Hi, our flight research group wants its own tilt-rotor drone, so that we can study the change from hovering to flying on a wing. Please design it. We'll build about five a year for our own experiments. It takes off and lands upright, swings its rotors forward and then cruises at around 200 km/h. The swing from hover to cruise should take no more than 15 seconds.

It may weigh 200 kg at take-off with everything aboard, and it has to hover at that weight. It should carry 30 kg of experiments in two packages of up to 15 kg. Each package bolts down with four M6 screws on a 156 x 168 mm pattern. On top of that comes a steerable camera that can look all round, ahead and straight down. I want room for 35 litres of petrol. The electrics are 28 V, like our ground kit, with 1,500 W generated in flight. With the rotors turning it must stay within 6 m across, and parked it must fit a 3.7 m trailer bed.

We fly from open fields, in rain and dust, and some landings will be rough, so reckon with 2.5 g on the wheels. Somebody standing beside it must be able to cut the engine and every drive with one button. We also take things apart a lot: a rotor with its gearing has to come off as one unit for the test bench, and we do repairs in our own workshop with ordinary tools.

---

**What hovering at 200 kg asks**

At 200 kg the weight is 1,962 N. I size each rotor for 1,100 N, which leaves 12% for control and for downwash on the wing. In cruise a wing of 0.54 x 2.5 m has to lift the same weight. At 200 km/h (1,890 Pa) that is a lift coefficient of 0.77, and at 1.4 the wing can take over from about 150 km/h. The other cases are a 2.5 g landing and the pull of the spinning blades.

**One engine, two rotors, one shaft line**

1. **Power source.** Petrol is given, so the choice is between one engine and two. An engine in each nacelle loses, because one failure rolls the aircraft over. One 41 kW rotary engine in the fuselage drives both rotors through a cross shaft. A clutch lets it start unloaded, and a freewheel lets the rotors run on if it stops.

2. **Rotor size.** The 6 m limit would allow a radius of about 1.36 m, but with longer wings, shafts and blades. I take 1.115 m, with hubs 1,390 mm from the centre. Ideal power is 2,200 N x √(2,200 / (2 x 1.225 x 7.81 m²)) = 23.6 kW. At 65% efficiency that is 36 kW, which leaves 5 of the engine's 41 kW for gear losses and the generator.

3. **Tilt about the drive.** Each nacelle turns on a hollow spindle, and the drive runs through it, so tilting needs no joint in the shaft. Bevel pairs of 20:32 and 18:45 teeth bring 7,200 rpm down to 1,800. Mirrored nacelle gearboxes make the rotors turn opposite ways.

4. **Wing shafts.** These are 25 x 2.5 mm tubes of 7075. A free 1,024 mm span would whirl near 3,600 rpm, below the running speed of 4,500. A hanger bearing shortens the longest span to about 610 mm and lifts that to about 10,000 rpm.

5. **Clearance in cruise.** The hub stands 390 mm ahead of the tilt axis. With the hub on its 10° flapping stop, the blade tip's trailing edge still clears the wing by about 30 mm. The tips pass the fuselage with over 50 mm.

**Holding a blade that pulls 28 kN**

6. **Hub.** Three blades sit on a gimballed hub, centred by a rubber ring, so no blade needs its own flapping hinge. Each grip turns on two needle bearings and a roller thrust bearing. I estimate 32 kN on the thrust bearing. That is above its dynamic rating, so its life under cyclic pitch must be worked out, and a larger one fitted if it is short.

7. **Blades.** They are carved from laminated spruce. A steel sleeve bonded in the root spreads 28 kN over π x 40 x 150 mm, or 1.5 MPa. One 8 mm shoulder screw carries it in double shear: 28,000 / (2 x 50.3) = 278 MPa. The walls of sleeve and grip bear 28,000 / (2 x 8 x 2.45) = 714 MPa on it, and their fatigue is still to be calculated. An aluminium leading edge takes rain and sand, and is also the nose weight against flutter.

**A body that an ordinary workshop can mend**

8. **Structure.** Carbon laminate would be lighter, but each skin has to be laid up and cured. I choose sheet, tube, wood and formed polycarbonate, and pay in mass. Polycarbonate is about thirty times less stiff than aluminium, so a tube truss and aluminium frames carry the fuselage loads.

9. **Wing.** Two 25 x 70 mm tubes of 6061, with walls of 2.5 and 1.5 mm, carry the hover thrust. 1,100 N x 1.225 m gives about 120 MPa at the centre gearbox's bolt holes, against a yield strength of about 240 MPa; the notch effect of the holes isn't in that sum yet. Aluminium skins and webs close the section against twisting.

10. **Balance.** The centre of mass must lie near the tilt axis. The engine goes behind the wing's spars (28 kg x 0.365 m), the camera and battery into the nose (10 kg x 0.86 m and 4.6 kg x 0.68 m). The experiments hang on two trays in the belly, one below the tilt axis and one ahead of it.

11. **Cooling.** In hover no airstream helps, so a 330 W fan blows up through the radiator, and vanes lead the air out of slits in the back. A stainless firewall closes off the engine bay.

**Axis by axis: need against supply**

- **Tilt:** I allow 300 N m, about 770 N sideways at the hub. The 6.7 kN jack has its shortest lever, 48.7 mm, in cruise and gives 326 N m there. That is only 9% above a guess, so the real load has to be found before release. It uses 99 of its 100 mm stroke, and its brake holds without power. A gearmotor round the spindle would crowd the drive.
- **Tilt bearings:** 1,100 N overhung puts 2.5 kN on the nearer one. The jack's reaction runs through it too, and at full force adds 6.7 kN x 112 / 87 = 8.6 kN. That is above its static rating of about 8 kN, so this is a weak spot, to be tested. The bearing must give way to one with a static rating of at least 1.5 x (8.6 + 2.5) = 17 kN, in a larger housing; the extra half is for the rotor's torque and side load.
- **Blade pitch:** three 1 kN actuators move each swashplate. Collective and cyclic together use nearly all of their 77 mm. The pitch loads are still to be measured.
- **Flaperon:** about 9 N m at 200 km/h with a hinge coefficient of 0.25, against a servo peak of 11 N m. The servo is rated for only 5 N m, so large deflections at speed must be brief.
- **Elevator:** about 2 N m by the same rule, from the same type of servo.

**How the pieces are made, at five aircraft a year**

- Gear cases, hubs, pitch horns and swash rings: milled from 7075, as castings would need patterns for a handful of parts.
- Masts, gearbox shafts, blade grips and blade spindles: turned from 42CrMo4, hardened, with ground seats.
- Frames, wing ribs, shelves and levers: laser-cut flat, with holes tapped or reamed afterwards where needed.
- Wing skins: laser-cut and rolled. Spars and truss: stock tube, sawn or bent and drilled in jigs.
- Fuselage skins, cowls and belly hatches: thermoformed. The fuselage halves and nacelle cowls have draft at their partings.
- Blades, tailplane and elevators: routed. Nose cap, nacelle tail caps and small fairings: printed.
- Bought: engine, clutch, gears, bearings, actuators, servos, radiator, tank, camera turret, radios and wheels.

**Building it, and getting back in**

1. Build the gearboxes on the bench and set their mesh.
2. Bolt the centre gearbox to the front spar, add the rear spar, then thread on ribs and shafts from the tips.
3. Hang the flaperons, slide in the whole nacelles and bond the wing skins.
4. Add the spar frames, longerons, radiator, tank, nose structure and engine.
5. Push in the truss from aft, then fit the exhaust and tail.
6. Lay the wing and fuselage looms and hoses. Each nacelle's own loom goes in before its cowls, passes the tilt housing and runs in a slack loop to a junction box.
7. Bond the fuselage halves, then add main legs, covers, blades, spinners and wheels.

A hatch under each wing tip reaches a nacelle's six screws and its plug. Belly hatches open the experiments, the main legs' bolts and the elevator servo.

**Verdict on the brief**

The model below has none of the changes I call for yet; the stop button, start socket, tilt bearings, tilt jacks and the nacelles' second supply hold up its release.

- Five a year: met; no piece needs volume tooling.
- 200 kg with 30 kg of experiments and 35 litres (26 kg): **missed**. I budget 149 kg for the aircraft with its camera and parking stands, already about 3 kg too much, and the pieces add up to an estimated 168 kg, or 166 kg without the stands. That leaves 34 kg for fuel and experiments: full experiments leave 4 kg of fuel, and 35 litres leave 8 kg of experiments. Carrying both means losing 22 kg and whatever the other changes add. Laminate can't save that on about 7 kg of fuselage skins and 8 kg of frames: will you trade fuel against experiments?
- Hover at 200 kg: 36 of 41 kW before gear losses and the generator's share; to be tested.
- 200 km/h: to be tested, once the drag is worked out against the engine's power.
- Hover to cruise in 15 s: 13 s at 7° a second, but open until the larger tilt bearings are in and tested, because the jack's full force overloads the present ones.
- M6 pattern, 15 kg each: the pattern is met; the loaded trays are to be tested. The aft bay is only about 58 mm deep at its aft edge, and about 45 mm at the tray's corners: how tall are your packages?
- Camera: met in movement, with endless pan and 20° up to 110° down. The nose leg hides part of the view aft. In hover, turning the aircraft uncovers it: is that enough?
- 35 litres: met by volume, 43 litres.
- 28 V, 1,500 W: met, 54 A from the generator. The experiments have no fused branch of their own yet and must get one.
- 6 m across: met, 5.01 m.
- 3.7 m parked: met in length, 3.32 m as it stands nose-up. The width is open: about 3.2 m over the blade grips with the blades off, or 2.50 m with the nacelles off. How wide is your trailer?
- 2.5 g landing: not shown yet. The main legs reach about 670 MPa, which must first be compared with their tube's yield strength, and the wall thickened if that falls short; the whole gear is to be drop-tested.
- Rain and dust: to be tested; the belly has open cooling slots, which must get dust screens that still pass enough air.
- One stop button: **missed** for safe reach. It drops the relay for all drives and the ignition, but it sits on the left side of the nose, seen from above less than 0.3 m outside the left rotor's circle when the nacelles are upright. Without a rotor brake the blades also coast down. The button must move to the tail's right side, 1.4 m behind the tilt axis: √(1.4² + 1.33²) - 1.115 = 0.8 m outside the nearer circle, clear of coasting blades too.
- Rotor unit off in one piece: met; six screws and a plug free it, and its keyed shaft slides out of the coupling.
- Workshop repair: met for covers, blades, legs and nacelles, which unscrew. Missed for the frames, truss and tank, which lie behind bonded skins; new skins need forming. The skins, and the bonded frames ahead of the tank, must be screwed on instead, with formed spare skins in stock; the added mass, and the tail's stiffness without bonded skins, have to be worked out.

Further trade-offs: the rotors reach below the wheels in cruise, so it can't land with the nacelles forward. Each tilt jack must get a second motor that takes over from the first, and each nacelle a second fused supply for that motor, the brake and the swash actuators. Then one dead tilt motor or nacelle fuse can't force such a landing; that adds mass. Empty, its centre of mass sits slightly behind the tilt axis in hover; how much cyclic pitch that takes is still to be calculated. Starting needs a ground supply. Its socket, 0.1 m outside the left rotor's circle, must move to the tail too.

design.py (build123d, millimetres) builds the pieces and their assembly, and ends with product, the parts list, where each made piece names the folder of its shop programs. Its other words: bodies: what moves as one, the first standing still; joins: how the copies of a body hold; joints: a tree, each at 0 in the pose drawn; stops: copies that meet at the end of a range; loops: pins that close a linkage; couples: gears, screws, belts and cables; cables: drawn only; order: each copy with the way it comes from, and how far; show: about six seconds of the product at work; bends: pressed aside as the other moves; yearly: how many are made in a year; spec: the ratings, loads, sizes and flows of such a product; drives: what moves each axis; tools: tool points with their payload; balances: it walks, flies, swims or balances. Part 1 of 6:

FILE: design.py
"""Tilt-rotor unmanned aircraft. x forward, y to the left wing, z up; the nacelles tilt about x = 0."""

import functools
import math
from bisect import bisect
from collections import defaultdict
from contextlib import contextmanager

from build123d import *


# ---------------------------------------------------------------- sizes

NACELLE_ANGLE = 58  # 0 in cruise, 90 in hover
STANCE = 8  # on its wheels the nose is so much up; sizes are in the aircraft's own axes
AZIMUTH = {"right": 68, "left": 4}  # first blade, from forward toward the fuselage

# Fuselage: x, half width, bottom, top
FUSELAGE = [(-1580, 10, 1025, 1044), (-1512, 27, 988, 1048), (-1392, 55, 930, 1056), (-1192, 102, 836, 1072), (-992, 142, 751, 1083), (-742, 184, 651, 1089), (-442, 210, 566, 1092), (-142, 221, 519, 1085),
            (158, 222, 492, 1068), (393, 217, 481, 1032), (608, 200, 485, 982), (808, 178, 502, 926), (958, 151, 519, 876), (1088, 118, 540, 816), (1168, 84, 566, 766), (1208, 55, 598, 732), (1228, 29, 643, 707), (1234, 17, 660, 696)]
WIDEST, FULLNESS = 0.48, (2.4, 2.5)  # height of the widest line; how square the section is above and below it
SKIN, SEAM, BOND = 1.6, 0.5, 0.2
BUTT = 0.16  # the glue line between two shells
DRAFT = (1.4, 0.14)  # of formed halves at their parting, and the share of their depth that is eased to it
TAIL_END, NOSE_END = -1566, 1226
COWL_X, COWL_SPLIT, COWL_Z, COWL_CORNER = (-448.5, 388), -148.5, 836, 10
COWLS = {"Engine cowl": (COWL_X[0] + SEAM, COWL_SPLIT), "Radiator cowl": (COWL_SPLIT + SEAM, COWL_X[1] - SEAM)}
CHIN_X, CHIN_Z = (540, 992), 565
TAIL_HATCH_X, TAIL_HATCH_Z, KEEL_SCREWS = (-1275, -1125), 890, (-1255, -1145)  # under the elevator's servo
ENGINE_HATCH_X, ENGINE_HATCH_Z, ENGINE_KEEL_SCREWS = (-560, -250), 618, (-350, -265)  # under the engine's mounts and the legs' bolts
PAYLOAD_HATCH_X, PAYLOAD_HATCH_Z = (-163, 373), 560
ENGINE_INLETS, PAYLOAD_INLETS = ((-400, -365, -330, -295), (12, 70), 55), ((-110, -72, -34, 4, 42, 125, 163, 201, 239, 277, 315), (24, 95), 55)  # cooling air: x, size, y each side
PAYLOAD_X, PAYLOAD_TRAY, PAYLOAD_BOLTS = (-35, 222), (180, 190), (156, 168)  # two bays, one under the rotors' axis and one ahead of it, so that the load brings the centre of mass forward
NOSE_LINE = [(804, 960), (804, 922), (832, 880), (915, 826), (988, 790), (1031, 730), (1027, 640), (CHIN_X[1], CHIN_Z)]
SCOOP_X, SCOOP_TURN, SCOOP_DEPTH = (150, 340, 400, 700), (24, 47, 62, 74), 30
HUMP_X, HUMP_HALF, HUMP_HEIGHT = (-415, -320, -290, 10), (45, 105), 64
LOUVRES, LOUVRE_X, LOUVRE_PITCH, LOUVRE_SIZE = 9, 319, 37, (12, 166)
VANES, VANE_LEAN, VANE_CHORD = 7, 55, 40  # vanes lead the radiator's air into the slits
GILLS, GILL_X, GILL_PITCH, GILL_DEPTH, GILL_STEP = 7, -850, 39, 2, 12  # shallow steps in the skin, each with a ramp behind it
GILL_TURN, GILL_LEAN, GILL_SLIT = (18, 30, 68, 80), 52, (2.5, 27, 74)  # their reach round the hull; the slit in each step: the way it looks; width, from turn, to turn
ANTENNAS = {"Satellite antenna": (922, 96, 56, 16), "Backup antenna": (1078, 50, 42, 22)}  # x, length, width, height
BOOM_D, BOOM_WALL, BOOM_Z, BOOM_TIP, BOOM_POINT = 22, 2, 676, 1583, 70
STOP_SWITCH, MASTER_SWITCH, FAIRING_X = (650, 735), (775, 715), -1562
FILLER, FUEL_VENT, START_SOCKET = (480, 24), (450, -44), (-300, -14)  # on the left side: x, turn
CUTTER = 16  # width of the trimming cut

# Fin: z, leading edge, trailing edge, thickness
FIN = [(1028, -1008, -1558, 62), (1483, -1448, -1654, 31)]
FIN_EDGE, FIN_SKIN = 4, 2.1
SPAR_NOTCH = (-1320, -1224, 3.5)  # passes the fin spar and the pushrod: from x, to x, depth
TAILPLANE_X, TAILPLANE_Z, TAILPLANE_CHORD, TAILPLANE_THICK, TAILPLANE_HALF = -1462, 1495, 180, 22, 462
TAIL_GUARD, ELEVATOR_X, ELEVATOR_ROOT, ELEVATOR_TRAVEL = 30, -1585, 17, 25
TAIL_BOLTS, TAIL_RECESS, TAIL_SEAT, FIN_CAP_X = (-1503, -1527), (11, 7), 1487, (-1535, -1468)
FIN_SPAR, FIN_SPAR_WALL, FIN_SPAR_X, FIN_SPAR_RAKE, FIN_SPAR_LENGTH, FIN_SPAR_BOLTS = 20, 1.5, -1497, 31, 565, (515, 550)

# Stock plate
SHEET, TRAY, THIN, LEVER, MEDIUM, FRAME, THICK, TIP_CAP, FIREWALL = 0.61, 1.52, 3.04, 4.76, 6.35, 6.35, 12.7, 1.5, 0.38
COVER_SCREW, PAINT = 3, 0.05  # the heads lie on the paint

# Wing
WING_NOSE, WING_Z, CHORD, WING_THICK, CAMBER = 155, 836, 540, 113, 0.04
WING_ROOT, WING_TIP, WING_SKIN = 204.5, 1249.5, SHEET
NOSE_JOINT, UPPER_EDGE, LOWER_EDGE = 67, -262, -253
FLAP_X, FLAP_Z, FLAP_NOSE, FLAP_HALF, FLAP_TRAVEL = -275, 848, 24, 509, (-25, 60)
FLAP_Y = (WING_ROOT + WING_TIP) / 2
SPAR_X, SPAR_Z, SPAR, SPAR_WALLS = (66.5, -137.5), 854, (25, 70), (2.5, 1.5)
HATCH_X, HATCH_HALF, HATCH_CORNER, HATCH_LIP, HATCH_SCREWS = (-128, -10), 112, 10, 7, (-113, -69, -25)  # under each flaperon's servo
TIP_HATCH_X, TIP_HATCH_HALF, TIP_HATCH_Y, TIP_HATCH_SCREWS, TIP_RAIL_TOP = (-62, 40), 75, 1115, (-47, -11, 25), 811  # under the nacelle's screws and plug
WEB_LENGTH, WEB_FLANGES, WEB_BEND, FLAP_RIB = 235, (24, 14), 1, 15.88
PLAIN_RIBS, SPINDLE_RIB, WING_BOLT_Y = (465, 960), 1202, 165

# Frames: aft face
FRAMES = {"Nose frame": 976, "Bay frame": 735, "Leg frame": 548, "Intake frame": 360, "Front spar frame": 79, "Rear spar frame": -150 - FRAME, "Cowl frame": -445}
TAIL_JOINT = FRAMES["Cowl frame"] + FRAME  # the shells meet here, each on a frame of its own
SHELLS = {"fuselage": (TAIL_JOINT + BUTT, 1045), "tail shell": (TAIL_END - 1, TAIL_JOINT)}
LIGHT_FRAMES = {"Joint frame": TAIL_JOINT, "Gear frame": -580, "Hanger frame": -866, "Silencer frame": -1105, "Fin frame": -1345}
RING, SPAR_RING, SPAR_LUG = 15, 20, (148, 795, 918)  # the lugs for the spars: y, from z, to z
TUBE, TUBE_WALL, LONGERON_Y, DECK_Z, LONGERON_X = 25, 1.5, 58, 605, (-156, 990)
BEARER_Y, BEARER_Z, BEARER_X = 85, 690, (-590, -150)  # z of its top
CLEAT, CLEAT_HOLES = (25, 2, 24), (16, 12)  # angles tie the tubes to the frames: leg, wall, length; their holes from the heel, and apart
LONGERON_CLEATS = {"Rear spar frame": 1, "Front spar frame": 1, "Intake frame": -1, "Leg frame": -1, "Bay frame": -1}  # on the frame's fore or aft face
BEARER_CLEATS = {"Rear spar frame": -1, "Cowl frame": -1}
JOINT_RIVETS, RIVET_HOLE = (-68, -20, 25, 58, 80), 4.1  # through the two frames at the shells' joint: turns, each side
STRAPS = {"Fore spine strap": (392, 800, 90), "Fore keel strap": (537, 376, -90), "Tail spine strap": (-1215, -447, 90), "Tail keel strap": (-563, -1099, -90)}  # lap the shells' seams from inside: from x, to x, turn
STRAP_HALF = 12
STAY_D, STAY_WALL, STAY_KNEE, STAY_BEND, STRUT = 16, 1.5, -600, 48, 15  # the truss along each side, from the nose leg past the wing and the main legs to the fin
STAYS = {"side longeron": ((560, 168, 806), (-1112, 62, 835)), "upper longeron": ((125, 137, 985), (-1352, 41, 1018))}  # front end, aft end
STRUTS = {"Long strut": ((110, 335), (-185, -410)), "Short strut": ((-552, -470),)}  # x of their bolts in the upper and the side longeron
DECK, SHELF, SHELF_Z = (560, 972, 112), (548, 744, 140), 800  # from x, to x, half width
TANK_HALF, TANK_TOP, TANK_X, TANK_CORNER = 174, 794, (-149.5, 547.5), 45
RADIATOR_Z, RADIATOR_CORE, RADIATOR_HALF, RADIATOR_SCREW = 942, (915, 990), 112, 70  # top of the bars that carry it
HOSE_Y, HOSE_Z, HOSE, SPIGOT = 70, 972, (19, 27), 28
HEADER_X, HEADER_TANK, BAY_COOLER, COOLER_TURN, BAY_PUMP = -85, (76, 54, 70), (24, 0), -90, (-80, -18)  # on the tray over the centre gearbox
ENGINE_X, ENGINE_FEET, MOUNT_HEIGHT = (-250, -480), (-275, -412), 30
EXHAUST_PORT, SILENCER_X, SILENCER_Z, TAIL_PIPE_X, PIPE_D = (-480, 0, 800), (-800, -1085), 900, -1040, 38
FIREWALL_HOLES = {"hot hose": (HOSE_Y, HOSE_Z, 32), "cold hose": (-HOSE_Y, HOSE_Z, 32), "intake": (0, 1026, 61), "pump lead": (-130, 806, 12), "engine loom": (120, 908, 25), "tail loom": (-120, 908, 12),
                  "fan lead": (-85, 908, 12)}  # y, z, diameter
FUEL_FILTER, GROMMETS, DECK_HOLE = (-100, 806), {12: 8, 22: 18, 25: 20, 32: 27, 61: 56}, (780, 22)  # y, z; bore by hole; x, diameter
COWL_SCREWS = {"Intake frame": (21, 84), "Front spar frame": (42, 66), "Rear spar frame": (36, 55), "Cowl frame": (8, 42, 70)}  # turn from the widest line, each side
CHIN_SCREWS = {"Leg frame": (-62,), "Bay frame": (-62,), "Nose frame": (-72,)}
NOSE_SCREWS, NOSE_SPOT_FACE = {"Nose frame": (58, 76)}, (8, 3.5)  # diameter, depth under the skin
PAYLOAD_SCREWS = {"Rear spar frame": (-64, -80), "Front spar frame": (-58, -80), "Intake frame": (-56, -80)}
ENGINE_HATCH_SCREWS = {"Cowl frame": (-60, -76)}
SOCKET_CIRCLE, SOCKET_LENGTH, SOCKET_SCREWS = 44, 70, (22, 56)

# Landing gear
NOSE_LEG_X, NOSE_LEG_D, MAIN_LEG_X, TRACK_HALF, LEG_D = 604, 45, -517, 600, 30
AXLE_Z, TRAIL, WHEEL_D, WHEEL_WIDTH, LEG_END, SPAT_TOP = 131, 41, 150, 40, 228, 343
GEAR_BEAM, BEAM_HALF, BEAM_BOLT, LEG_BOLT_X = (35, 2.4), 130, 35, 34
MAIN_LEG_Z = BEARER_Z + GEAR_BEAM[0] / 2
MAIN_LEG_SWEEP = 135  # its foot lies so far ahead of its root
MAIN_LEG_LIFT = (NOSE_LEG_X - MAIN_LEG_X - MAIN_LEG_SWEEP) * math.tan(math.radians(STANCE))  # of the main wheels over the nose wheel
MAIN_LEG_SHOULDER, MAIN_LEG_BEND, MAIN_LEG_ROOT, MAIN_LEG_KNEE, LEG_WALL = 240, 100, 10, 412, 2
FORK_GAP, FORK_WIDTH, FORK_TOP, FORK_SCREW = 44, 58, 250, 239
NOSE_STROKE, NOSE_LEG_TOP, NOSE_PIN_Z, LEG_SPRING, LEG_BUSH = 28, 535, 500, (352, 430), (34, 20)  # the nose leg slides on its strut against a rubber spring
# Spat: z, tail and nose from the leg's axis, half width
SPAT = [(95, -128, 44, 48), (115, -168, 60, 52), (140, -210, 69, 54), (162, -227, 69, 54), (185, -192, 63, 53), (215, -136, 52, 49), (250, -80, 42, 41), (290, -60, 36, 32), (SPAT_TOP, -51, 32, 26)]
SPAT_SKIN, SPAT_RIB = 1.6, 8
STAND = [(0, 143, 80), (14, 141, 78), (72, 108, 52)]  # z, half length, half width
STAND_WALL, STAND_MITRES = 6, [(0, 1.04), (0.3, 1), (1, 0.66)]  # how far its inner sections lie down and inward, in walls
TURRET_X, TURRET_Z, TURRET_R, TURRET_BOLT_X, TURRET_TILT = 862, 432, 96, 98, (-20, 110)

# Nacelle, along its mast from the tilt axis: station, half height, half width
TILT_Z, HALF_SPAN = 858, 1390
NACELLE = [(-412, 12, 12), (-402, 34, 33), (-380, 55, 53), (-330, 87, 84), (-220, 127, 121), (-100, 145, 135), (30, 146, 136), (170, 130, 125), (305, 108, 108)]
NACELLE_X, NACELLE_SKIN, NACELLE_FULLNESS = (-370, 295), 1.2, 2.25
VENT_X, VENT_HALF, VENT_HEIGHT = (45, 95, 105, 130), (10, 34), 7
LAMP = (-12, 158, 76, 40)  # station, turn, length, width
SPINNER = [(109, 298), (102, 350), (91, 400), (76, 450), (58, 490), (39, 515), (20, 528), (8, 531)]
SPINNER_WALL, SPINNER_SCREW, SPINNER_NOTCH = 1.52, 458, (48, 408)
ROOT_COLLAR = (87.5, 27.5, 2)  # closes the spinner round a grip: radius about the gimbal, half angle, wall
SKIRT_TOP, SKIRT_ARCH = 368, 377  # the grip flaps down into the arch
SKIRT_BAND, SKIRT_DEPTH, SKIRT_SCREW = (78, 304, 330), 8, 17.5  # a plate closes the notch below the grip: its band's width, from z, to z; depth; turn of its screws
SPINNER_HOLE = 5  # for the tailstock
NACELLE_SCREWS = (22, 62, 118, 158)
TAIL_VENTS = (6, 20, 62)  # the oil cooler's air leaves by the tail cap: count, diameter, circle

# Blade: radius, chord, thickness, pitch
BLADE = [(108, 176, 49, 31), (260, 162, 44, 26), (400, 148, 28, 20), (750, 129, 16, 9), (1115, 110, 9, -2)]
BLADE_AXIS, BLADE_CAMBER, BLADE_SET, BLADE_BOLT, ROOT_CUT = 0.33, 0.02, 20, 245, (40, 10)
GUARD_START, GUARD_LINE = 410, (20, 16)  # where the guard meets the blade, ahead of the pitch axis
HUB_Z, PRECONE = 390, 2.5  # in cruise the blades pass the wing with the hub on its flapping stop
COLLECTIVE, CYCLIC, FLAPPING, BLADE_PITCH = (-5, 40), 10, 10, (-16, 54)

# Bevel gears: teeth, mate's teeth, face, bore, front, web, back, hub, land for the bearing
MODULE, BACKLASH = 2.5, 0.15
BEVELS = {"Centre pinion": (20, 32, 14, 17, 30, 43.5, 50, 30, 24), "Centre wheel": (32, 20, 14, 20, 21, 31, 40, 36, 28),
          "Nacelle pinion": (18, 45, 18, 17, 41, 58.5, 66, 30, 24), "Nacelle wheel": (45, 18, 18, 30, 20, 31, 64, 46, 42)}
LONG_HUBS = {"Centre wheel": (32, 4), "Centre pinion": (28, 25)}  # a hub that runs on toward the apex, for a longer key: diameter, front
PINION_KEYS, COUPLING_KEY = {"Centre pinion": 20, "Nacelle pinion": 18}, 28  # lengths; at full power no key bears more than 135 MPa

# Centre gearbox and wing shafts
CENTRE_HALF, CENTRE_R, CENTRE_BORE, CENTRE_CIRCLE, CENTRE_BOLTS, CENTRE_BEARING = 48, 54, 86, 98, (32, 20), 40
INPUT_FACE, INPUT_CIRCLE, INPUT_BEARINGS, INPUT_END, CLUTCH_X, SIDE_BORE, SIDE_FLOOR = 58, 70, (50, 98), 195, (-167, -237), 56, 22
STUB_END, COUPLING, SHAFT_D, SHAFT_WALL, SHAFT_Y, SHAFT_PIN, HANGER_BOLTS, HANGER_SCREW = 108, (50, 60), 25, 2.5, (112, 1136), 13, 75, 21
CAP_PORTS, CAP_PORT_R = (270, 210), 36  # turns of the oil ports: at the bottom, and at the oil's level

# Oil system of each gearbox
OIL_COOLER, COOLER_SCREWS, COOLER_BORE, OIL_PUMP, PUMP_SCREWS = (100, 57), 82, 90, (30, 60, 32), 44

# Nacelle gearbox and tilt
CASE_R, CASE_Z, CASE_FACE, CASE_BORE, TOWER_CIRCLE, CAP_CIRCLE, FLANGE_CIRCLE = 70, (-60, 58), 68, 118, 129, 66, 76
FOOT_BEARING_Z, MAST_BEARING_Z, CAP_Z, CAP_SPIGOT, SEAL_Z, GUIDE_TOP, MAST_TOP = -50, 100, (126, 134), 3, 136, 282, 453
SPINDLE_Y, PINION_BEARINGS, PINION_END, TILT_BEARINGS = (62, 215), (66, 192), 250, (107, 194)
HOUSING_R, HOUSING_D, HOUSING_CIRCLE, LOOM_HOLE, FLANGE, SUNK_HEAD = 50, 78, 89, 8, 8, 13.4
CRANK_R, CRANK_DROP, JACK_ANCHOR, JACK_EYE, JACK_PIN, ANCHOR_SHOULDER, ARM_SCREWS = 70, 56, -235, 16, 12, 30, (30, 52)
CRANK_Y = TILT_BEARINGS[0] - THICK
JACK_Y = CRANK_Y - JACK_EYE / 2
BAFFLE_Z, BAFFLE_SCREW, POD_COOLER, POD_PUMP = -272, 8, (0, -12), (72, -12)

# Rotor head
HUB_R, HUB_ARM, HUB_STUB, HUB_HALF, GIMBAL, GIMBAL_HALF, MAST_FLATS = 44, 54, 31, 20, (22, 28), 10, 24
LOCK_R, LOCK_SEAT = 38, 15.5  # the screws that lock the blade spindles and the gimbal pins
GRIP_X, GRIP_BELL, GRIP_FLANGE, GRIP_CIRCLE, PITCH_BEARINGS, THRUST_X, THRUST_COLLAR = (72, 258), (42, 115), (55, 80), 46.5, (70, 215), 94, (104, 109)
HORN_X, HORN_ARM, HORN_RISE, HORN_BOSS, HORN_WIDTH, DELTA_3 = (60, 72), 65, 16, 13, 16, -15  # the horn trails its blade
SOCKET_D, ROOT_SLEEVE, SLEEVE_BORES, SLEEVE_LANDS = 40, 268, (38, 35), (130, 222)  # the steel sleeve in the blade's root: it lies on the grip inside the first radius and beyond the second
SLEEVE_START, BELL_BORE = 118, 43  # the wood runs on over the grip's bell, up to the spinner
SWASH_Z, SWASH_DROP, LINK_R, ACTUATOR_R, ACTUATOR_TURNS = 260, 23, 71, 76, (30, 150, 270)
FOOT_R, FOOT_Z, ACTUATOR_TRAVEL = 90, 13, (-58, 19)  # the actuators' lower eyes; the swashplate sinks as the pitch grows
BALL_WIDTH, ROD_END, SCISSOR, SCISSOR_R, SCISSOR_TURN, DRIVER, HOLDER_R = 14, 27, 58, 68, 90, (30, 304), 48
COLLAR_R, COLLAR_PIN, HUB_SPRING, SPRING_Z = 36, 344, (52, 84), (410, 434)
FIXED_CIRCLE, TURNING_CIRCLE = 68.5, 102.5

# Control runs
SERVO_HOLES, SERVO_REACH, SERVO_SQUARE, SERVO_TRAVEL = [(x, y) for x in (-20, 62) for y in (-8, 8)], FIN_SPAR / 2 + LEVER, 7, 103
FLAP_SERVO, FLAP_ARM, FLAP_HORN, FLAP_LEAN = (-95, 828), 48, 50, 17.5
TAIL_SERVO, TAIL_ARM, TAIL_LEAN, PUSHROD_TUBE = (-1262, 965), 25, 5, (8, 1.4, 530)  # the tube: diameter, wall, length
CLEVIS = 30  # DIN 71752 G5x20, from its pin to its end

# Avionics
BOARD, BOARD_HOLES, BOARD_X, BOARD_Y, STANDOFF = (140, 100, 1.6), [(x, y) for x in (-64, 0, 64) for y in (-44, 44)], 862, 56, 12
BOARD_CORNER = 3
BOXES = {"Navigation unit": ((602, 0), (56, 50, 30)), "Main radio": ((646, -100), (110, 60, 26)), "Backup radio": ((646, 100), (110, 60, 26)), "Air data unit": ((694, 0), (46, 60, 24))}  # place, size
BATTERY_X, BATTERY, BATTERY_FEET, BATTERY_FOOT = 683, (140, 160, 96), [(x, y) for x in (-23, 23) for y in (-32, 32)], 7
EAR, SOCKET = 12, (11, 8)  # socket: diameter, height
POWER_SOCKETS = {"right nacelle": (-50, -37), "right flaperon": (-32, -37), "tail": (-14, -37), "turret": (16, -37), "stop switch": (40, -37), "left nacelle": (-50, 37), "left flaperon": (-32, 37), "computer": (40, 37),
                 "engine": (16, 37), "battery": (58, -12), "generator": (58, 12)}
COMPUTER_SOCKETS = {"power": (40, -37), "Main radio": (-48, -18), "Backup radio": (-48, 18), "Navigation unit": (-14, 37), "Air data unit": (14, 37)}


# ---------------------------------------------------------------- curves and surfaces

DOWN = (Align.CENTER, Align.CENTER, Align.MAX)
UP = (Align.CENTER, Align.CENTER, Align.MIN)


def sin(degrees):
    return math.sin(math.radians(degrees))


def cos(degrees):
    return math.cos(math.radians(degrees))


def tan(degrees):
    return math.tan(math.radians(degrees))


def spread(start, end, step):
    """Even steps from start to end, no longer than step."""
    count = max(math.ceil(abs(end - start) / step), 1)
    return [start + (end - start) * k / count for k in range(count + 1)]


def blend(rows, x):
    """The row at x, on smooth curves through the rows."""
    k = min(max(bisect([row[0] for row in rows], x) - 1, 0), len(rows) - 2)

    def slope(i, column):
        (h0, p), (h1, q) = [(rows[j + 1][0] - rows[j][0], rows[j + 1][column] - rows[j][column]) for j in (max(i - 1, 0), min(i, len(rows) - 2))]
        return (p / h0 * h1 + q / h1 * h0) / (h0 + h1)

    h = rows[k + 1][0] - rows[k][0]
    t = (x - rows[k][0]) / h
    return [(1 + 2 * t) * (1 - t) ** 2 * rows[k][c] + t * (1 - t) ** 2 * h * slope(k, c) + t * t * (3 - 2 * t) * rows[k + 1][c] + t * t * (t - 1) * h * slope(k + 1, c) for c in range(1, len(rows[0]))]


def swell(value, rise, high, fall, low):
    """0 before rise, 1 from high to fall, 0 again after low, with smooth ramps."""
    t = min(max(min((value - rise) / (high - rise), (low - value) / (low - fall)), 0), 1)
    return t * t * (3 - 2 * t)


def oval(turn, fullness):
    reach = (abs(cos(turn)) ** fullness + abs(sin(turn)) ** fullness) ** (-1 / fullness)
    return reach * cos(turn), reach * sin(turn)


def naca(share):
    """Half thickness of a four-digit NACA section of thickness 1, at that share of its chord."""
    return 5 * (0.2969 * math.sqrt(share) - 0.126 * share - 0.3516 * share**2 + 0.2843 * share**3 - 0.1015 * share**4)


def mean_line(share):
    """Height of a NACA mean line of camber 1, highest at 40% of the chord."""
    return 1 - ((share - 0.4) / (0.4 if share < 0.4 else 0.6)) ** 2


# Each surface gives its point at a station along x and a turn about x, from +y toward +z.
def hull(x, turn):
    half, bottom, top = blend(FUSELAGE, x)
    middle, above = bottom + WIDEST * (top - bottom), sin(turn) > 0
    across, up = oval(turn, FULLNESS[not above])
    return Vector(x, half * across, middle + up * (top - middle if above else middle - bottom))


def hull_top(x, y=0.0):
    """The height of the left shell's back."""
    shell, turn = drafted(hull, 0), 90
    for _ in range(8):
        turn += math.degrees((shell(x, turn).Y - y) / blend(FUSELAGE, x)[0])
    return shell(x, turn).Z


def scooped_hull(x, turn):
    """The hull with the ramps that lead into the two intakes and out of the gills."""
    up, aft = 90 - abs(90 - turn), GILL_X + GILL_STEP / 2 - x
    depth = SCOOP_DEPTH * swell(x, *SCOOP_X) * swell(up, *SCOOP_TURN)
    if 0 < aft < GILLS * GILL_PITCH:
        depth = GILL_DEPTH * swell(aft % GILL_PITCH, 0, GILL_STEP, GILL_STEP, GILL_PITCH) * swell(up, *GILL_TURN)
    return hull(x, turn) - Vector(0, cos(turn), sin(turn)) * depth


def humped_hull(x, turn):
    """The hull with the fairing over the air filter."""
    point, (flat, foot) = hull(x, turn), HUMP_HALF
    return point + Vector(0, 0, HUMP_HEIGHT * swell(x, *HUMP_X) * swell(point.Y, -foot, -flat, flat, foot) * (sin(turn) > 0))


def fin(z, turn):
    """Its x runs up the fin, its z aft."""
    nose, tail, thick = blend(FIN, z)
    share = (1 + sin(turn)) / 2
    rounding = math.sqrt(1 - max(1 - (1 - share) * (nose - tail) / (1.5 * FIN_EDGE), 0) ** 3)
    half = thick * (naca(share) - naca(1) * share) + FIN_EDGE * share**3 * rounding
    return Vector(z, math.copysign(half, cos(turn)), -(nose + (tail - nose) * share))


FIN_PLANE = Plane((0, 0, 0), x_dir=(0, 0, 1), z_dir=(-1, 0, 0))


def pod_surface(x, turn):
    """The nacelle: x along the mast, y inboard; round at both ends."""
    high, wide = blend(NACELLE, x)
    across, up = oval(turn, 2 + (NACELLE_FULLNESS - 2) * swell(x, NACELLE_X[0], -200, 100, NACELLE_X[1]))
    return Vector(x, wide * across, high * up)


def vented_pod(x, turn):
    point, (flat, foot) = pod_surface(x, turn), VENT_HALF
    return point + Vector(0, 0, VENT_HEIGHT * swell(x, *VENT_X) * swell(point.Y, -foot, -flat, flat, foot))


def blade(radius, turn):
    """The right-hand blade: x along it, y to its leading edge; turn runs from the trailing edge over the top and back."""
    chord, thick, pitch = blend(BLADE, radius)
    share = (1 + cos(turn)) / 2
    ahead = (BLADE_AXIS - share) * chord
    up = math.copysign(thick * naca(share) + 0.6 * share, 180 - turn) + BLADE_CAMBER * chord * (mean_line(share) - mean_line(BLADE_AXIS))
    pitch -= BLADE_SET
    return Vector(radius, ahead * cos(pitch) - up * sin(pitch), ahead * sin(pitch) + up * cos(pitch))


def teardrop(z, turn):
    """The spat: its x runs up, its z aft."""
    tail, nose, half = blend(SPAT, z)
    widest = nose - 1.15 * half
    across, aft = oval(turn, 1.7 if sin(turn) > 0 else 2.3)
    return Vector(z, half * across, -widest + aft * (widest - tail if aft > 0 else nose - widest))


def drafted(surface, crown, fold=False):
    """The half of a surface about that turn, its flanks eased out so that they meet the parting plane with draft; fold does so on both sides of it."""
    angle, reach = DRAFT

    def eased(x, turn):
        height = abs(cos(turn - crown)) if fold else cos(turn - crown)
        if height >= reach:
            return surface(x, turn)
        half = (surface(x, crown) - surface(x, crown + 180)).length / 2
        return surface(x, turn) + Vector(0, cos(turn), sin(turn)) * (half * tan(angle) * (reach - height) ** 2 / 2 / reach)

    return eased


def normal(surface, x, turn):
    return (surface(x, turn + 0.01) - surface(x, turn - 0.01)).cross(surface(x + 0.01, turn) - surface(x - 0.01, turn)).normalized()


def under(surface, x, turn, depth):
    """The point at station x that lies so deep under the surface."""
    station = x
    for _ in range(4 if depth else 0):
        station = x + normal(surface, station, turn).X * depth
    point = surface(station, turn) - normal(surface, station, turn) * depth if depth else surface(x, turn)
    return Vector(x, point.Y, point.Z)


def section(points, turns):
    """A closed curve through the points; a sector is closed by its chord."""
    if (points[0] - points[-1]).length < 1e-6:
        return Wire([Edge.make_spline(points[:-1], periodic=True, parameters=list(turns))])
    return Wire([Edge.make_spline(points, parameters=list(turns)), Edge.make_line(points[-1], points[0])])


def lofted(surface, stations, turns, depth=0.0):
    return Solid.make_loft([section([under(surface, x, turn, depth) for turn in turns], turns) for x in stations])


def on_skin(surface, x, turn, depth=0.0):
    """A place on the skin, its z pointing out and its x forward."""
    out = normal(surface, x, turn)
    return Location(Plane(surface(x, turn) - out * depth, x_dir=Vector(1, 0, 0) - out * out.X, z_dir=out))


@functools.cache
def side_body(name, depth):
    """The left half of one of the fuselage's shells, and a little more."""
    past, (aft, fore) = 12 + depth, SHELLS[name]
    turns = spread(-90 - past, 10, 7)[:-1] + spread(10, 82, 3)[:-1] + spread(82, 90 + past, 6)
    stations = spread(aft - 25 - depth, fore + 25 + depth, 34)
    if name == "tail shell":
        first, last = GILL_X + GILL_STEP / 2, GILL_X + GILL_STEP / 2 - GILLS * GILL_PITCH
        eased = [end + way * step for end, way in ((first, 1), (last, -1)) for step in (3, 7, 13, 22, 35)]
        stations = sorted([*spread(aft - 7 - depth, last - 56, 34), *eased, *spread(last, first, 3), *spread(first + 56, fore + 25 + depth, 34)])
    return lofted(drafted(scooped_hull, 0), stations, turns, depth)


@functools.cache
def fin_body(depth):
    past = 12 + depth
    turns = spread(-90 - past, -66, 4)[:-1] + spread(-66, 66, 11)[:-1] + spread(66, 90 + past, 2.5)
    return FIN_PLANE.location * lofted(fin, spread(FIN[0][0] - depth, FIN[1][0] + 15 + depth, 120), turns, depth)


@functools.cache
def nose_body(depth):
    stations = [780 - depth, *spread(830, 1130, 50), 1160, 1182, 1198, 1210, 1219, 1225, 1230 + depth / 5]
    return lofted(drafted(hull, 0), stations, spread(-102 - depth, 102 + depth, 8), depth)


@functools.cache
def cowl_body(name, depth):
    turns = spread(-14 - depth, 56, 8)[:-1] + spread(56, 124, 2)[:-1] + spread(124, 194 + depth, 8)
    return lofted(humped_hull, spread(COWLS[name][0] - 15 - depth, COWLS[name][1] + 15 + depth, 16), turns, depth)


@functools.cache
def belly_body(span, depth):
    return lofted(hull, spread(span[0] - 15 - depth, span[1] + 15 + depth, 30), spread(-165 - depth, -15 + depth, 7), depth)


@functools.cache
def pod_body(depth):
    turns = spread(-14 - depth, 70, 9)[:-1] + spread(70, 110, 2.5)[:-1] + spread(110, 194 + depth, 9)
    return lofted(drafted(vented_pod, 90), spread(NACELLE_X[0] - 8 - depth, NACELLE_X[1] + 8 + depth, 12), turns, depth)


@functools.cache
def blade_body():
    return lofted(blade, spread(BLADE[0][0], BLADE[-1][0], 56), spread(0, 360, 9))


def wing_point(turn, depth=0.0):
    """(x, z) on the wing's section, so deep under its skin; turn runs from the trailing edge over the top and back."""

    def outer(t):
        share = (1 + cos(t)) / 2
        return Vector(WING_NOSE - share * CHORD, WING_Z + CAMBER * CHORD * mean_line(share) + math.copysign(WING_THICK * naca(share), 180 - t))

    along = (outer(turn + 0.01) - outer(max(turn - 0.01, 0))).normalized() if depth else Vector()
    return outer(turn) + Vector(along.Y, -along.X) * depth


def wing_turn(x, upper=True):
    turn = math.degrees(math.acos(2 * (WING_NOSE - x) / CHORD - 1))
    return turn if upper else 360 - turn


def wing_curve(start, end, depth=0.0):
    return Edge.make_spline([wing_point(turn, depth) for turn in spread(start, end, 3)])


def wing_bends(start, end):
    """The section between two turns as a rolled sheet has it: the corners of its tangents, and the radius at each."""
    turns = spread(start, end, 10)
    points = [wing_point(turn) for turn in turns]
    normals = [wing_point(turn, 1) - point for turn, point in zip(turns, points)]
    corners, radii = [], []
    for a, b, m, n in zip(points, points[1:], normals, normals[1:]):
        run = Vector(-m.Y, m.X)
        corners.append(a + run * (b - a).dot(n) / run.dot(n))
        radii.append(math.floor((min((corners[-1] - point).length for point in (a, b)) - 0.4) / tan(m.get_angle(n) / 2)))
    return [points[0], *corners, points[-1]], radii


def bent_section(corners, radii, thick):
    """Section of a sheet whose outer face runs clockwise along these corners, with these radii."""
    runs = [(b - a).normalized() for a, b in zip(corners, corners[1:])]

    def side(depth):
        inward = [Vector(run.Y, -run.X) * depth for run in runs]
        edges, last = [], corners[0] + inward[0]
        for k, radius in enumerate(radii):
            reach = radius * tan(runs[k].get_angle(runs[k + 1]) / 2)
            start, end = corners[k + 1] - runs[k] * reach + inward[k], corners[k + 1] + runs[k + 1] * reach + inward[k + 1]
            edges += [Edge.make_line(last, start), Edge.make_tangent_arc(start, runs[k], end)]
            last = end
        return [*edges, Edge.make_line(last, corners[-1] + inward[-1])]

    return closed(*side(0), *(edge.reversed() for edge in reversed(side(thick))))


def tail_point(x, upper=True):
    """(x, z) on the tailplane's section, from its chord plane."""
    share = min(max((TAILPLANE_X - x) / TAILPLANE_CHORD, 0), 1)
    return Vector(x, (TAILPLANE_THICK * naca(share) + 0.8 * share) * (1 if upper else -1))


def tail_curve(start, end, upper=True):
    return Edge.make_spline([tail_point(x, upper) for x in spread(start, end, 12)])


def tail_nose(back):
    """The section's nose, from x = back on top round to x = back below."""
    return Edge.make_spline([tail_point(TAILPLANE_X + (back - TAILPLANE_X) * t * t, t > 0) for t in spread(1, -1, 0.125)])


def closed(*curves):
    """The face inside these curves, with straight lines from each to the next."""
    gaps = [Edge.make_line(a @ 1, b @ 0) for a, b in zip(curves, curves[1:] + curves[:1]) if (a @ 1 - b @ 0).length > 1e-6]
    face = Face(Wire([*curves, *gaps]))
    return face if face.normal_at().Z > 0 else -face


def wrapped(pair):
    """The face that a band round two circles (x, y, radius) encloses."""
    (a, r), (b, s) = [(Vector(x, y), radius) for x, y, radius in pair]
    along = (b - a).normalized()
    lean = (r - s) / (b - a).length
    left, right = [along * lean + Vector(-along.Y, along.X) * side * math.sqrt(1 - lean * lean) for side in (1, -1)]
    return closed(Edge.make_three_point_arc(a + left * r, a - along * r, a + right * r), Edge.make_three_point_arc(b + right * s, b + along * s, b + left * s))


def profile(*corners):
    """Half section of a turned piece, from corners (diameter, z) or (diameter, z, chamfer)."""
    points = [Vector(c[0] / 2, 0, c[1]) for c in corners]
    outline = []
    for k, (point, corner) in enumerate(zip(points, corners)):
        near = (points[k - 1], points[(k + 1) % len(points)])
        outline += [point + (other - point).normalized() * corner[2] for other in near] if len(corner) > 2 else [point]
    return Face(Wire.make_polygon(outline))


def turned(*corners):
    with BuildPart() as part:
        revolve(profile(*corners))
    return part.part


def facing(origin, out, x=None):
    """A place whose z points along out."""
    return Location(Plane(origin, x_dir=x, z_dir=out) if x else Plane(origin, z_dir=out))


def circle_of(diameter, count, z=0.0, start=0.0):
    return [Rot(0, 0, start + 360 / count * k) * Pos(diameter / 2, 0, z) for k in range(count)]


def radial(radius, turn, z):
    """A place on a cylinder about z, facing outward, its x up."""
    return facing((radius * cos(turn), radius * sin(turn), z), (cos(turn), sin(turn), 0), (0, 0, 1))


# ---------------------------------------------------------------- features

PITCH = {3: 0.5, 4: 0.7, 5: 0.8, 6: 1, 8: 1.25, 10: 1.5, 12: 1.75}
CLEARANCE = {3: 3.4, 4: 4.5, 5: 5.5, 6: 6.6, 8: 9, 10: 11}
KEYS = {17: (5, 5, 3), 20: (6, 6, 3.5), 30: (8, 7, 4)}  # DIN 6885 A, by shaft: width, height, depth in the shaft
RUNNING, TIGHT, SHRUNK = 0.03, 0.02, 0.03  # a bore's oversize for a pin that turns, its undersize for a pressed ring, and the same in aluminium that runs warm
SLIDING = 0.01  # the oversize of an H6 bore for a floating ring
# Shafts are k5 under bearings and key seats are P9; both are drawn at their nominal size
SLEEVE_HOLE = {5: 7.2, 6: 8.2, 8: 10.2}  # by screw: a bonded sleeve keeps it from crushing a tube or wood


def holes(places, diameter, depth, above=0.0):
    with Locations(*[place * Pos(0, 0, above) for place in places]):
        Cylinder(diameter / 2, depth + above, align=DOWN, mode=Mode.SUBTRACT)


def tapped(places, size, depth, above=0.0):
    """Blind threads, with the core drilled three pitches deeper."""
    holes(places, size, depth, above)
    holes(places, round(size - PITCH[size], 1), depth + 3 * PITCH[size])


def slab(lower, upper, mode=Mode.ADD):
    """A box from corner to corner."""
    with Locations((Vector(lower) + Vector(upper)) / 2):
        Box(*(abs(v) for v in Vector(upper) - Vector(lower)), mode=mode)


def key_outline(shaft, length):
    with BuildSketch() as key:
        SlotOverall(length, KEYS[shaft][0])
    return key.sketch


def key_place(shaft, z):
    """Where a key lies in a shaft along z: on its +x side."""
    return facing((shaft / 2 - KEYS[shaft][2], 0, z), (1, 0, 0), (0, 0, 1))


def key_seat(shaft, z, length, turn=0):
    extrude(Rot(0, 0, turn) * key_place(shaft, z) * key_outline(shaft, length), shaft / 2, mode=Mode.SUBTRACT)


def keyway(shaft, start, end, double=False):
    width, height, depth = KEYS[shaft]
    reach = shaft / 2 + height - depth + 0.3
    slab((-reach if double else 0, -width / 2, start), (reach, width / 2, end), Mode.SUBTRACT)


def mirrored(piece, plane=Plane.XZ):
    with BuildPart() as part:
        add(piece)
        mirror(about=plane, mode=Mode.REPLACE)
    return part.part


# ---------------------------------------------------------------- skins

def across(face, y=0.0):
    """A face drawn in (x, z), stood in the plane at y; its normal points to -y."""
    return Plane.XZ.offset(-y).location * face


def wing_opening():
    """The wing's section with room all round, run out to a point behind its trailing edge."""
    section, point = wing_curve(1, 359, -1), (WING_NOSE - CHORD - 22, WING_Z)
    return closed(section, Edge.make_line(section @ 1, point))


def nose_line(shift):
    return Edge.make_spline([Vector(x + shift, z) for x, z in NOSE_LINE])


@functools.cache
def side_outline():
    """What trimming leaves of a fuselage half, seen from the side."""
    (aft, fore), low, high = COWL_X, 450, 1150
    with BuildSketch() as notch:
        *ends, depth = SPAR_NOTCH
        Polygon(*[(x, hull_top(x) - depth) for x in ends], *[(x, high + 10) for x in reversed(ends)], align=None)
        fillet(notch.vertices(), CUTTER / 2 + 0.5)
    with BuildSketch() as bay:
        with Locations(((aft + fore) / 2, COWL_Z)):
            RectangleRounded(fore - aft, high - low, COWL_CORNER, align=(Align.CENTER, Align.MIN))
        add(wing_opening())
    with BuildSketch() as side:
        with BuildLine():
            add(nose_line(0))
            Polyline((CHIN_X[1], CHIN_Z), (CHIN_X[0], CHIN_Z), (CHIN_X[0], low), (TAIL_END, low), (TAIL_END, high), (NOSE_LINE[0][0], high), NOSE_LINE[0])
        make_face()
        add([bay.sketch, notch.sketch], mode=Mode.SUBTRACT)
        corners = [(CHIN_X[0], CHIN_Z, 1)]
        for span, top in ((TAIL_HATCH_X, TAIL_HATCH_Z), (ENGINE_HATCH_X, ENGINE_HATCH_Z), (PAYLOAD_HATCH_X, PAYLOAD_HATCH_Z)):
            rectangle(*span, low, top, Mode.SUBTRACT)
            corners += [(span[0], top, 1), (span[1], top, -1)]
        for x, z, way in corners:
            circles([(x + way * CUTTER * 0.35, z - CUTTER * 0.35)], CUTTER + 0.4)  # corner relief
        with Locations((MAIN_LEG_X, MAIN_LEG_Z)):
            Circle(LEG_D / 2 + 2, mode=Mode.SUBTRACT)
    return side.sketch


def gill_slits():
    """In the plane that they are cut from."""
    width, *turns = GILL_SLIT
    plane = Plane(hull(GILL_X, GILL_LEAN), x_dir=(1, 0, 0), z_dir=(0, cos(GILL_LEAN), sin(GILL_LEAN)))
    with BuildSketch(plane) as slits:
        for k in range(GILLS):
            low, high = [plane.to_local_coords(hull(GILL_X - GILL_PITCH * k, turn)) for turn in turns]
            with Locations((low.X, (low.Y + high.Y) / 2)):
                SlotOverall(round(abs(high.Y - low.Y)), width, rotation=90)
    return slits.sketch


@functools.cache
def fuselage_half(name):
    with BuildPart() as half:
        add(side_body(name, 0))
        extrude(across(side_outline(), BUTT / 2), -300, mode=Mode.INTERSECT)
        add(side_body(name, SKIN), mode=Mode.SUBTRACT)
        if name == "tail shell":
            extrude(gill_slits(), 60, both=True, mode=Mode.SUBTRACT)
    return half.part


FILLER_SEAT, VENT_SEAT, START_SEAT = [on_skin(scooped_hull, *place, -0.1) for place in (FILLER, FUEL_VENT, START_SOCKET)]
LEFT_OPENINGS = {"fuselage": [(*STOP_SWITCH, 16.4), (*MASTER_SWITCH, 12.2), *((seat.position.X, seat.position.Z, size) for seat, size in ((FILLER_SEAT, 40), (VENT_SEAT, 15), (START_SEAT, 27)))],
                 "tail shell": [(TAIL_PIPE_X, SILENCER_Z, PIPE_D + 52)]}  # x, z, diameter


def shell(name, openings=()):
    aft, fore = SHELLS[name]
    with BuildPart() as length:
        add(fuselage_half(name))
        slab((aft, -50, 400), (fore, 300, 1600), Mode.INTERSECT)
        for x, z, diameter in openings:
            holes([facing((x, 250, z), (0, 1, 0))], diameter, 200)
    return length.part


def make_left_fuselage():
    return shell("fuselage", LEFT_OPENINGS["fuselage"])


def make_right_fuselage():
    return mirrored(shell("fuselage"))


def make_left_tail_shell():
    return shell("tail shell", LEFT_OPENINGS["tail shell"])


def make_right_tail_shell():
    return mirrored(shell("tail shell"))


def fin_outline():
    """From the side: the fin's skin stands on the tail shell with its inner edge."""

    def root(turn):
        z = FIN[0][0]
        for _ in range(5):
            point = under(fin, z, turn, FIN_SKIN)
            z = hull_top(-point.Z, point.Y) + BUTT + SEAM * swell(turn, 50, 70, 90, 100)  # eased over the tight tail cone
        return Vector(-point.Z, z)

    with BuildSketch() as side:
        with BuildLine():
            foot = Spline(*[root(turn) for turn in spread(-86, 82, 6)])
            fore, aft = foot @ 0 - (foot % 0) * 60, foot @ 1 + (foot % 1) * 120
            Polyline(foot @ 1, aft, (aft.X, FIN[1][0]), (fore.X, FIN[1][0]), fore, foot @ 0)
        make_face()
    return side.face()


@functools.cache
def make_left_fin():
    with BuildPart() as half:
        add(fin_body(0))
        extrude(across(fin_outline(), BUTT / 2), 50, dir=(0, 1, 0), mode=Mode.INTERSECT)
        add(fin_body(FIN_SKIN), mode=Mode.SUBTRACT)
    return half.part


def make_right_fin():
    return mirrored(make_left_fin())


def skin_screws(table, surface, sides=(1, -1)):
    """Places of a cover's screws on the skin: each meets the middle of its frame 6.2 under the skin."""
    places = []
    for frame, turns in table.items():
        x = FRAMES[frame] + FRAME / 2
        for turn in [t if side > 0 else 180 - t for t in turns for side in sides]:
            places.append(on_skin(surface, x + 6.2 * normal(surface, x, turn).X, turn, -PAINT))
    return places


ANTENNA_HOLES, LEAD_HOLE = [on_skin(hull, x, 84) for x, *_ in ANTENNAS.values()], 6


def nose_outline():
    with BuildSketch() as side:
        with BuildLine():
            line = nose_line(SEAM)
            add(line)
            Polyline(line @ 1, (CHIN_X[1] + SEAM, 450), (NOSE_END, 450), (NOSE_END, NOSE_LINE[0][1]), line @ 0)
        make_face()
    return side.sketch


@functools.cache
def make_left_nose_cover():
    with BuildPart() as cover:
        add(nose_body(0))
        add(nose_body(SKIN), mode=Mode.SUBTRACT)
        extrude(across(nose_outline(), BUTT / 2), -300, mode=Mode.INTERSECT)
        holes(skin_screws(NOSE_SCREWS, hull, (1,)), CLEARANCE[COVER_SCREW], 6, 2)
        holes(ANTENNA_HOLES, LEAD_HOLE, 6, 2)
    return cover.part


def make_right_nose_cover():
    return mirrored(make_left_nose_cover())


def make_nose_cap():
    """Joins the two nose covers and steadies the boom."""
    turns, joint = spread(0, 360, 20), NOSE_END + SEAM
    with BuildPart() as cap:
        add(lofted(hull, spread(joint, FUSELAGE[-1][0], 2), turns))
        add(lofted(hull, spread(joint - 6, joint + 0.5, 2), turns, SKIN + BOND))
        holes([facing((FUSELAGE[-1][0], 0, BOOM_Z), (1, 0, 0))], BOOM_D + 0.3, 30)
    return cap.part


def cowl_outline(name):
    (aft, fore) = COWL_X
    with BuildSketch() as side:
        with Locations(((aft + fore) / 2, COWL_Z + SEAM)):
            RectangleRounded(fore - aft - 2 * SEAM, 400, COWL_CORNER - SEAM, align=(Align.CENTER, Align.MIN))
        add(wing_opening(), mode=Mode.SUBTRACT)
        rectangle(*COWLS[name], COWL_Z, 1200, Mode.INTERSECT)
    return side.sketch


def louvres():
    width, length = LOUVRE_SIZE
    with BuildSketch() as slots:
        with Locations(*[(LOUVRE_X - LOUVRE_PITCH * k, 0) for k in range(LOUVRES)]):
            RectangleRounded(width, length, 4)
    return slots.sketch


def cowl_screws(name):
    aft, fore = COWLS[name]
    return [place for place in skin_screws(COWL_SCREWS, hull) if aft < place.position.X < fore]


def top_cowl(name):
    with BuildPart() as cowl:
        add(cowl_body(name, 0))
        add(cowl_body(name, SKIN), mode=Mode.SUBTRACT)
        extrude(across(cowl_outline(name)), 300, both=True, mode=Mode.INTERSECT)
        holes(cowl_screws(name), CLEARANCE[COVER_SCREW], 6, 2)
    return cowl.part


def make_engine_cowl():
    return top_cowl("Engine cowl")


def make_radiator_cowl():
    with BuildPart() as cowl:
        add(top_cowl("Radiator cowl"))
        extrude(Pos(0, 0, 1000) * louvres(), 150, mode=Mode.SUBTRACT)
    return cowl.part


CHIN_OPENINGS = [(NOSE_LEG_X, 0, NOSE_LEG_D + 4), (TURRET_X, 0, 2 * TURRET_R + 6)]


def make_chin_panel():
    with BuildPart() as panel:
        add(belly_body(CHIN_X, 0))
        add(belly_body(CHIN_X, SKIN), mode=Mode.SUBTRACT)
        slab((CHIN_X[0] + SEAM, -250, 450), (CHIN_X[1], 250, CHIN_Z - SEAM), Mode.INTERSECT)
        for x, y, diameter in CHIN_OPENINGS:
            holes([Pos(x, y, CHIN_Z)], diameter, 120)
        holes(skin_screws(CHIN_SCREWS, hull), CLEARANCE[COVER_SCREW], 6, 2)
    return panel.part


TAIL_HATCH_SCREWS, ENGINE_KEEL = [[on_skin(hull, x, 270, -2.5 * PAINT) for x in stations] for stations in (KEEL_SCREWS, ENGINE_KEEL_SCREWS)]


def belly_inlets(stations, size, y):
    with BuildSketch() as slots:
        with Locations(*[(x, side * y) for x in stations for side in (1, -1)]):
            SlotOverall(size[1], size[0], rotation=90)
    return slots.sketch


def belly_hatch(span, top, screws, inlets=None):
    with BuildPart() as hatch:
        add(belly_body(span, 0))
        add(belly_body(span, SKIN), mode=Mode.SUBTRACT)
        slab((span[0] + SEAM, -250, 450), (span[1] - SEAM, 250, top - SEAM), Mode.INTERSECT)
        holes(screws, CLEARANCE[COVER_SCREW], 6, 2)
        if inlets:
            extrude(Pos(0, 0, 450) * belly_inlets(*inlets), top - 450, mode=Mode.SUBTRACT)
    return hatch.part


def make_tail_hatch():
    return belly_hatch(TAIL_HATCH_X, TAIL_HATCH_Z, TAIL_HATCH_SCREWS)


def make_engine_hatch():
    """The air from its slots sweeps the engine and the exhaust, and leaves by the gills."""
    return belly_hatch(ENGINE_HATCH_X, ENGINE_HATCH_Z, ENGINE_KEEL + skin_screws(ENGINE_HATCH_SCREWS, hull), ENGINE_INLETS)


def make_payload_hatch():
    """In hover the radiator's fan draws most of its air through these slots, and up both sides of the tank."""
    return belly_hatch(PAYLOAD_HATCH_X, PAYLOAD_HATCH_Z, skin_screws(PAYLOAD_SCREWS, hull), PAYLOAD_INLETS)


POD_FRAMES = (CAP_Z[1], CASE_Z[0] - FRAME)  # their faces toward the tail
POD_CAP_SCREW = NACELLE_X[0] + 14


def pod_screws(stations, turns=NACELLE_SCREWS):
    return [on_skin(pod_surface, x + 6 * normal(pod_surface, x, turn).X, turn) for x in [s + FRAME / 2 for s in stations] for turn in turns]


POD_SCREWS, CAP_SCREW, LAMP_HOLE, SPINDLE_OPENING = pod_screws(POD_FRAMES), on_skin(pod_surface, POD_CAP_SCREW, 90), on_skin(pod_surface, *LAMP[:2]), 2 * HOUSING_R + 4


def vent_outline():
    with BuildSketch() as slot:
        with Locations((VENT_X[2] + 4, 0)):
            SlotOverall(34, 12, rotation=90)
    return slot.sketch


@functools.cache
def make_nacelle_cowl_a():
    """Upper cowl of the right nacelle and lower cowl of the left."""
    with BuildPart() as cowl:
        add(pod_body(0))
        add(pod_body(NACELLE_SKIN), mode=Mode.SUBTRACT)
        slab((NACELLE_X[0], -200, SEAM / 2), (NACELLE_X[1], 200, 200), Mode.INTERSECT)
        holes([facing((0, 200, 0), (0, 1, 0))], SPINDLE_OPENING, 100)
        extrude(Pos(0, 0, 100) * vent_outline(), 80, mode=Mode.SUBTRACT)
        holes(POD_SCREWS, CLEARANCE[COVER_SCREW], 6, 2)
        holes([CAP_SCREW], CLEARANCE[4], 6, 2)
        holes([LAMP_HOLE], LEAD_HOLE, 6, 2)  # the lamp's lead above, a drain below
    return cowl.part


def make_nacelle_cowl_b():
    return mirrored(make_nacelle_cowl_a())

def make_nacelle_tail_cap():
    """Closes the two cowls, which are screwed to its spigot."""
    tail, joint, inside, turns = NACELLE[0][0], NACELLE_X[0], NACELLE_SKIN + 0.3, spread(0, 360, 20)
    with BuildPart() as cap:
        add(lofted(pod_surface, [tail, -409, -404, -397, -389, -380, joint - 1.5], turns))
        add(Solid.make_loft([section([under(pod_surface, x, turn, depth) for turn in turns], turns) for x, depth in ((joint - 1.5, 0), (joint, inside))]))
        add(lofted(pod_surface, spread(joint, joint + 21, 7), turns, inside))
        add(Rot(0, 90, 0) * turned((0, tail + 5), (56, tail + 14), (96, joint - 8), (106, joint), (116, joint + 22), (0, joint + 22)), mode=Mode.SUBTRACT)
        holes([on_skin(pod_surface, POD_CAP_SCREW, turn, inside) for turn in (90, 270)], 5, 9, 1)
        count, diameter, circle = TAIL_VENTS
        holes([Rot(0, 90, 0) * place for place in circle_of(circle, count, joint - 8)], diameter, joint - tail)
    return cap.part


def spinner_line(depth=0.0):
    """Points (radius, z) from the skirt to the tip, so deep under the spinner's outside."""
    outer = Edge.make_spline(SPINNER, tangents=[(-0.11, 1), (-1, 0)])
    return [outer @ t + Vector(-(outer % t).Y, (outer % t).X) * depth for t in spread(0, 1, 1 / 60)]


def spinner_radius(z, depth=0.0):
    return blend([(point.Y, point.X) for point in spinner_line(depth)[:-6]], z)[0]


def spinner_seat(z, turn):
    return Rot(0, 0, turn) * facing((spinner_radius(z), 0, z), (1, 0, spinner_radius(z - 0.5) - spinner_radius(z + 0.5)))


def spinner_screws():
    return [spinner_seat(SPINNER_SCREW, turn) for turn in range(30, 360, 60)]


def skirt_screws(notches=(0, 120, 240)):
    return [spinner_seat(sum(SKIRT_BAND[1:]) / 2, turn + side * SKIRT_SCREW) for turn in notches for side in (1, -1)]


def make_spinner():
    with BuildPart() as spinner:
        with BuildSketch(Plane.XZ):
            with BuildLine():
                outer, inner = Spline(*spinner_line()), Spline(*spinner_line(SPINNER_WALL))
                Line(outer @ 0, inner @ 0)
                Polyline(outer @ 1, (SPINNER_HOLE / 2, (outer @ 1).Y), (SPINNER_HOLE / 2, (inner @ 1).Y), inner @ 1)
            make_face()
        revolve(axis=Axis.Z)
        width, top = SPINNER_NOTCH
        for turn in (0, 120, 240):
            with BuildSketch(Plane(radial(70, turn, top - 60))):
                SlotCenterToCenter(120, width)
            extrude(amount=60, mode=Mode.SUBTRACT)
        holes(spinner_screws(), CLEARANCE[4], 4, 1)
        holes(skirt_screws(), CLEARANCE[COVER_SCREW], 4, 1)
    return spinner.part


@functools.cache
def spinner_body(depth):
    """All that lies so deep inside the spinner."""
    with BuildPart() as body:
        with BuildSketch(Plane.XZ):
            with BuildLine():
                line = Spline(*spinner_line(depth)[:38])
                Polyline(line @ 1, (0, (line @ 1).Y), (0, (line @ 0).Y), line @ 0)
            make_face()
        revolve(axis=Axis.Z)
    return Rot(0, 0, 180) * body.part


def notch_prism(width, low, high):
    """Runs out along x through the spinner's wall."""
    with BuildPart() as prism:
        with BuildSketch(Plane.YZ.offset(60)):
            rectangle(-width / 2, width / 2, low, high)
        extrude(amount=60)
    return prism.part


def make_root_collar():
    """A piece of a sphere about the gimbal, on the grip: it slides close behind the spinner's opening as the hub flaps."""
    (radius, angle, wall), face, bore = ROOT_COLLAR, GRIP_FLANGE[1], GRIP_BELL[0] / 2 + 0.1
    inner, seat = radius - wall, face + 0.1
    with BuildPart() as collar:
        with BuildSketch(Plane.XZ):
            with BuildLine():
                dome = RadiusArc((bore, math.sqrt(radius**2 - bore**2)), (radius * sin(angle), radius * cos(angle)), radius)
                hollow = RadiusArc((math.sqrt(inner**2 - seat**2), seat), (inner * sin(angle), inner * cos(angle)), inner)
                Line(dome @ 1, hollow @ 1)
                Polyline(hollow @ 0, (bore, seat), dome @ 0)
            make_face()
        revolve(axis=Axis.Z)
    return collar.part


def make_skirt_plate():
    """Lies flush in a notch of the spinner; its band ties the skirt together behind it."""
    face = notch_prism(SPINNER_NOTCH[0] - 0.5, SPINNER[0][1] + 0.2, SKIRT_TOP)
    with BuildPart() as plate:
        add(spinner_body(0) & face)
        add(spinner_body(SPINNER_WALL) - notch_prism(*SKIRT_BAND), mode=Mode.SUBTRACT)
        add(spinner_body(SPINNER_WALL + 0.05) & notch_prism(*SKIRT_BAND))
        add(spinner_body(SKIRT_DEPTH), mode=Mode.SUBTRACT)
        holes([radial(120, 0, SKIRT_ARCH)], SPINNER_NOTCH[0] - 0.5, 60)
        holes(skirt_screws((0,)), COVER_SCREW + 1, SKIRT_DEPTH + 1)
    return plate.part


WING_HALF = (WING_TIP - WING_ROOT) / 2 - BUTT
WING_STRIPS = {"upper": (wing_turn(UPPER_EDGE), wing_turn(NOSE_JOINT)), "nose": (wing_turn(NOSE_JOINT + BUTT), wing_turn(NOSE_JOINT + BUTT, False)),  # from turn, to turn
               **{name: (wing_turn(fore, False), wing_turn(aft, False)) for name, (aft, fore) in (("lower", (LOWER_EDGE, NOSE_JOINT)), ("hatch", HATCH_X), ("tip hatch", TIP_HATCH_X))}}


def wing_panel(strip, half=WING_HALF):
    """A strip of the wing's skin; it spans y about its middle."""
    with BuildPart() as panel:
        extrude(across(bent_section(*wing_bends(*WING_STRIPS[strip]), WING_SKIN)), half, both=True)
    return panel.part


def make_upper_wing_skin():
    return wing_panel("upper")


def arm_slot():
    """Passes the servo's arm, and the flaperon's horn at the trailing edge."""
    with BuildSketch() as slot:
        with Locations((FLAP_SERVO[0] - 15, 0)):
            SlotOverall(130, 20)
        with Locations((LOWER_EDGE, 0)):
            SlotOverall(50, 14)
    return slot.sketch


def hatch_plan(gap, slot):
    """The servo's hatch, with the arm's slot added to it or taken from it."""
    with BuildSketch() as plan:
        rectangle(HATCH_X[0] + gap, HATCH_X[1] - gap, gap - HATCH_HALF, HATCH_HALF - gap, corner=HATCH_CORNER - gap)
        add(arm_slot(), mode=slot)
    return plan.sketch


def tip_hatch_plan(gap):
    with BuildSketch() as plan:
        rectangle(TIP_HATCH_X[0] + gap, TIP_HATCH_X[1] - gap, gap - TIP_HATCH_HALF, TIP_HATCH_HALF - gap, corner=HATCH_CORNER - gap)
    return plan.sketch


HATCH_RAILS, TIP_RAILS = [(HATCH_LIP - half, half - HATCH_LIP) for half in (HATCH_HALF, TIP_HATCH_HALF)]


def hatch_screws(stations, rails=(0,)):
    turns = [wing_turn(x, False) for x in stations]
    seats = [(wing_point(turn, -PAINT), wing_point(turn) - wing_point(turn, 1)) for turn in turns]
    return [facing((point.X, y, point.Y), (out.X, 0, out.Y)) for point, out in seats for y in rails]


def lower_openings(side):
    return [hatch_plan(0, Mode.ADD), Pos(0, side * (TIP_HATCH_Y - FLAP_Y)) * tip_hatch_plan(0)]


def lower_wing_skin(side):
    with BuildPart() as skin:
        add(wing_panel("lower"))
        for opening in lower_openings(side):
            extrude(Pos(0, 0, 780) * opening, 60, mode=Mode.SUBTRACT)
    return skin.part


def make_right_lower_wing_skin():
    return lower_wing_skin(-1)


def make_left_lower_wing_skin():
    return lower_wing_skin(1)


def wing_hatch(strip, plan, screws):
    with BuildPart() as hatch:
        add(wing_panel(strip, HATCH_HALF))
        extrude(Pos(0, 0, 780) * plan, 60, mode=Mode.INTERSECT)
        holes(screws, CLEARANCE[COVER_SCREW], 6, 2)
    return hatch.part


def make_wing_hatch():
    return wing_hatch("hatch", hatch_plan(SEAM, Mode.SUBTRACT), hatch_screws(HATCH_SCREWS, HATCH_RAILS))


def make_tip_hatch():
    return wing_hatch("tip hatch", tip_hatch_plan(SEAM), hatch_screws(TIP_HATCH_SCREWS, TIP_RAILS))


def make_leading_edge():
    """Wraps the nose of the wing, and meets the two skins on the flanges of the front webs."""
    return wing_panel("nose")
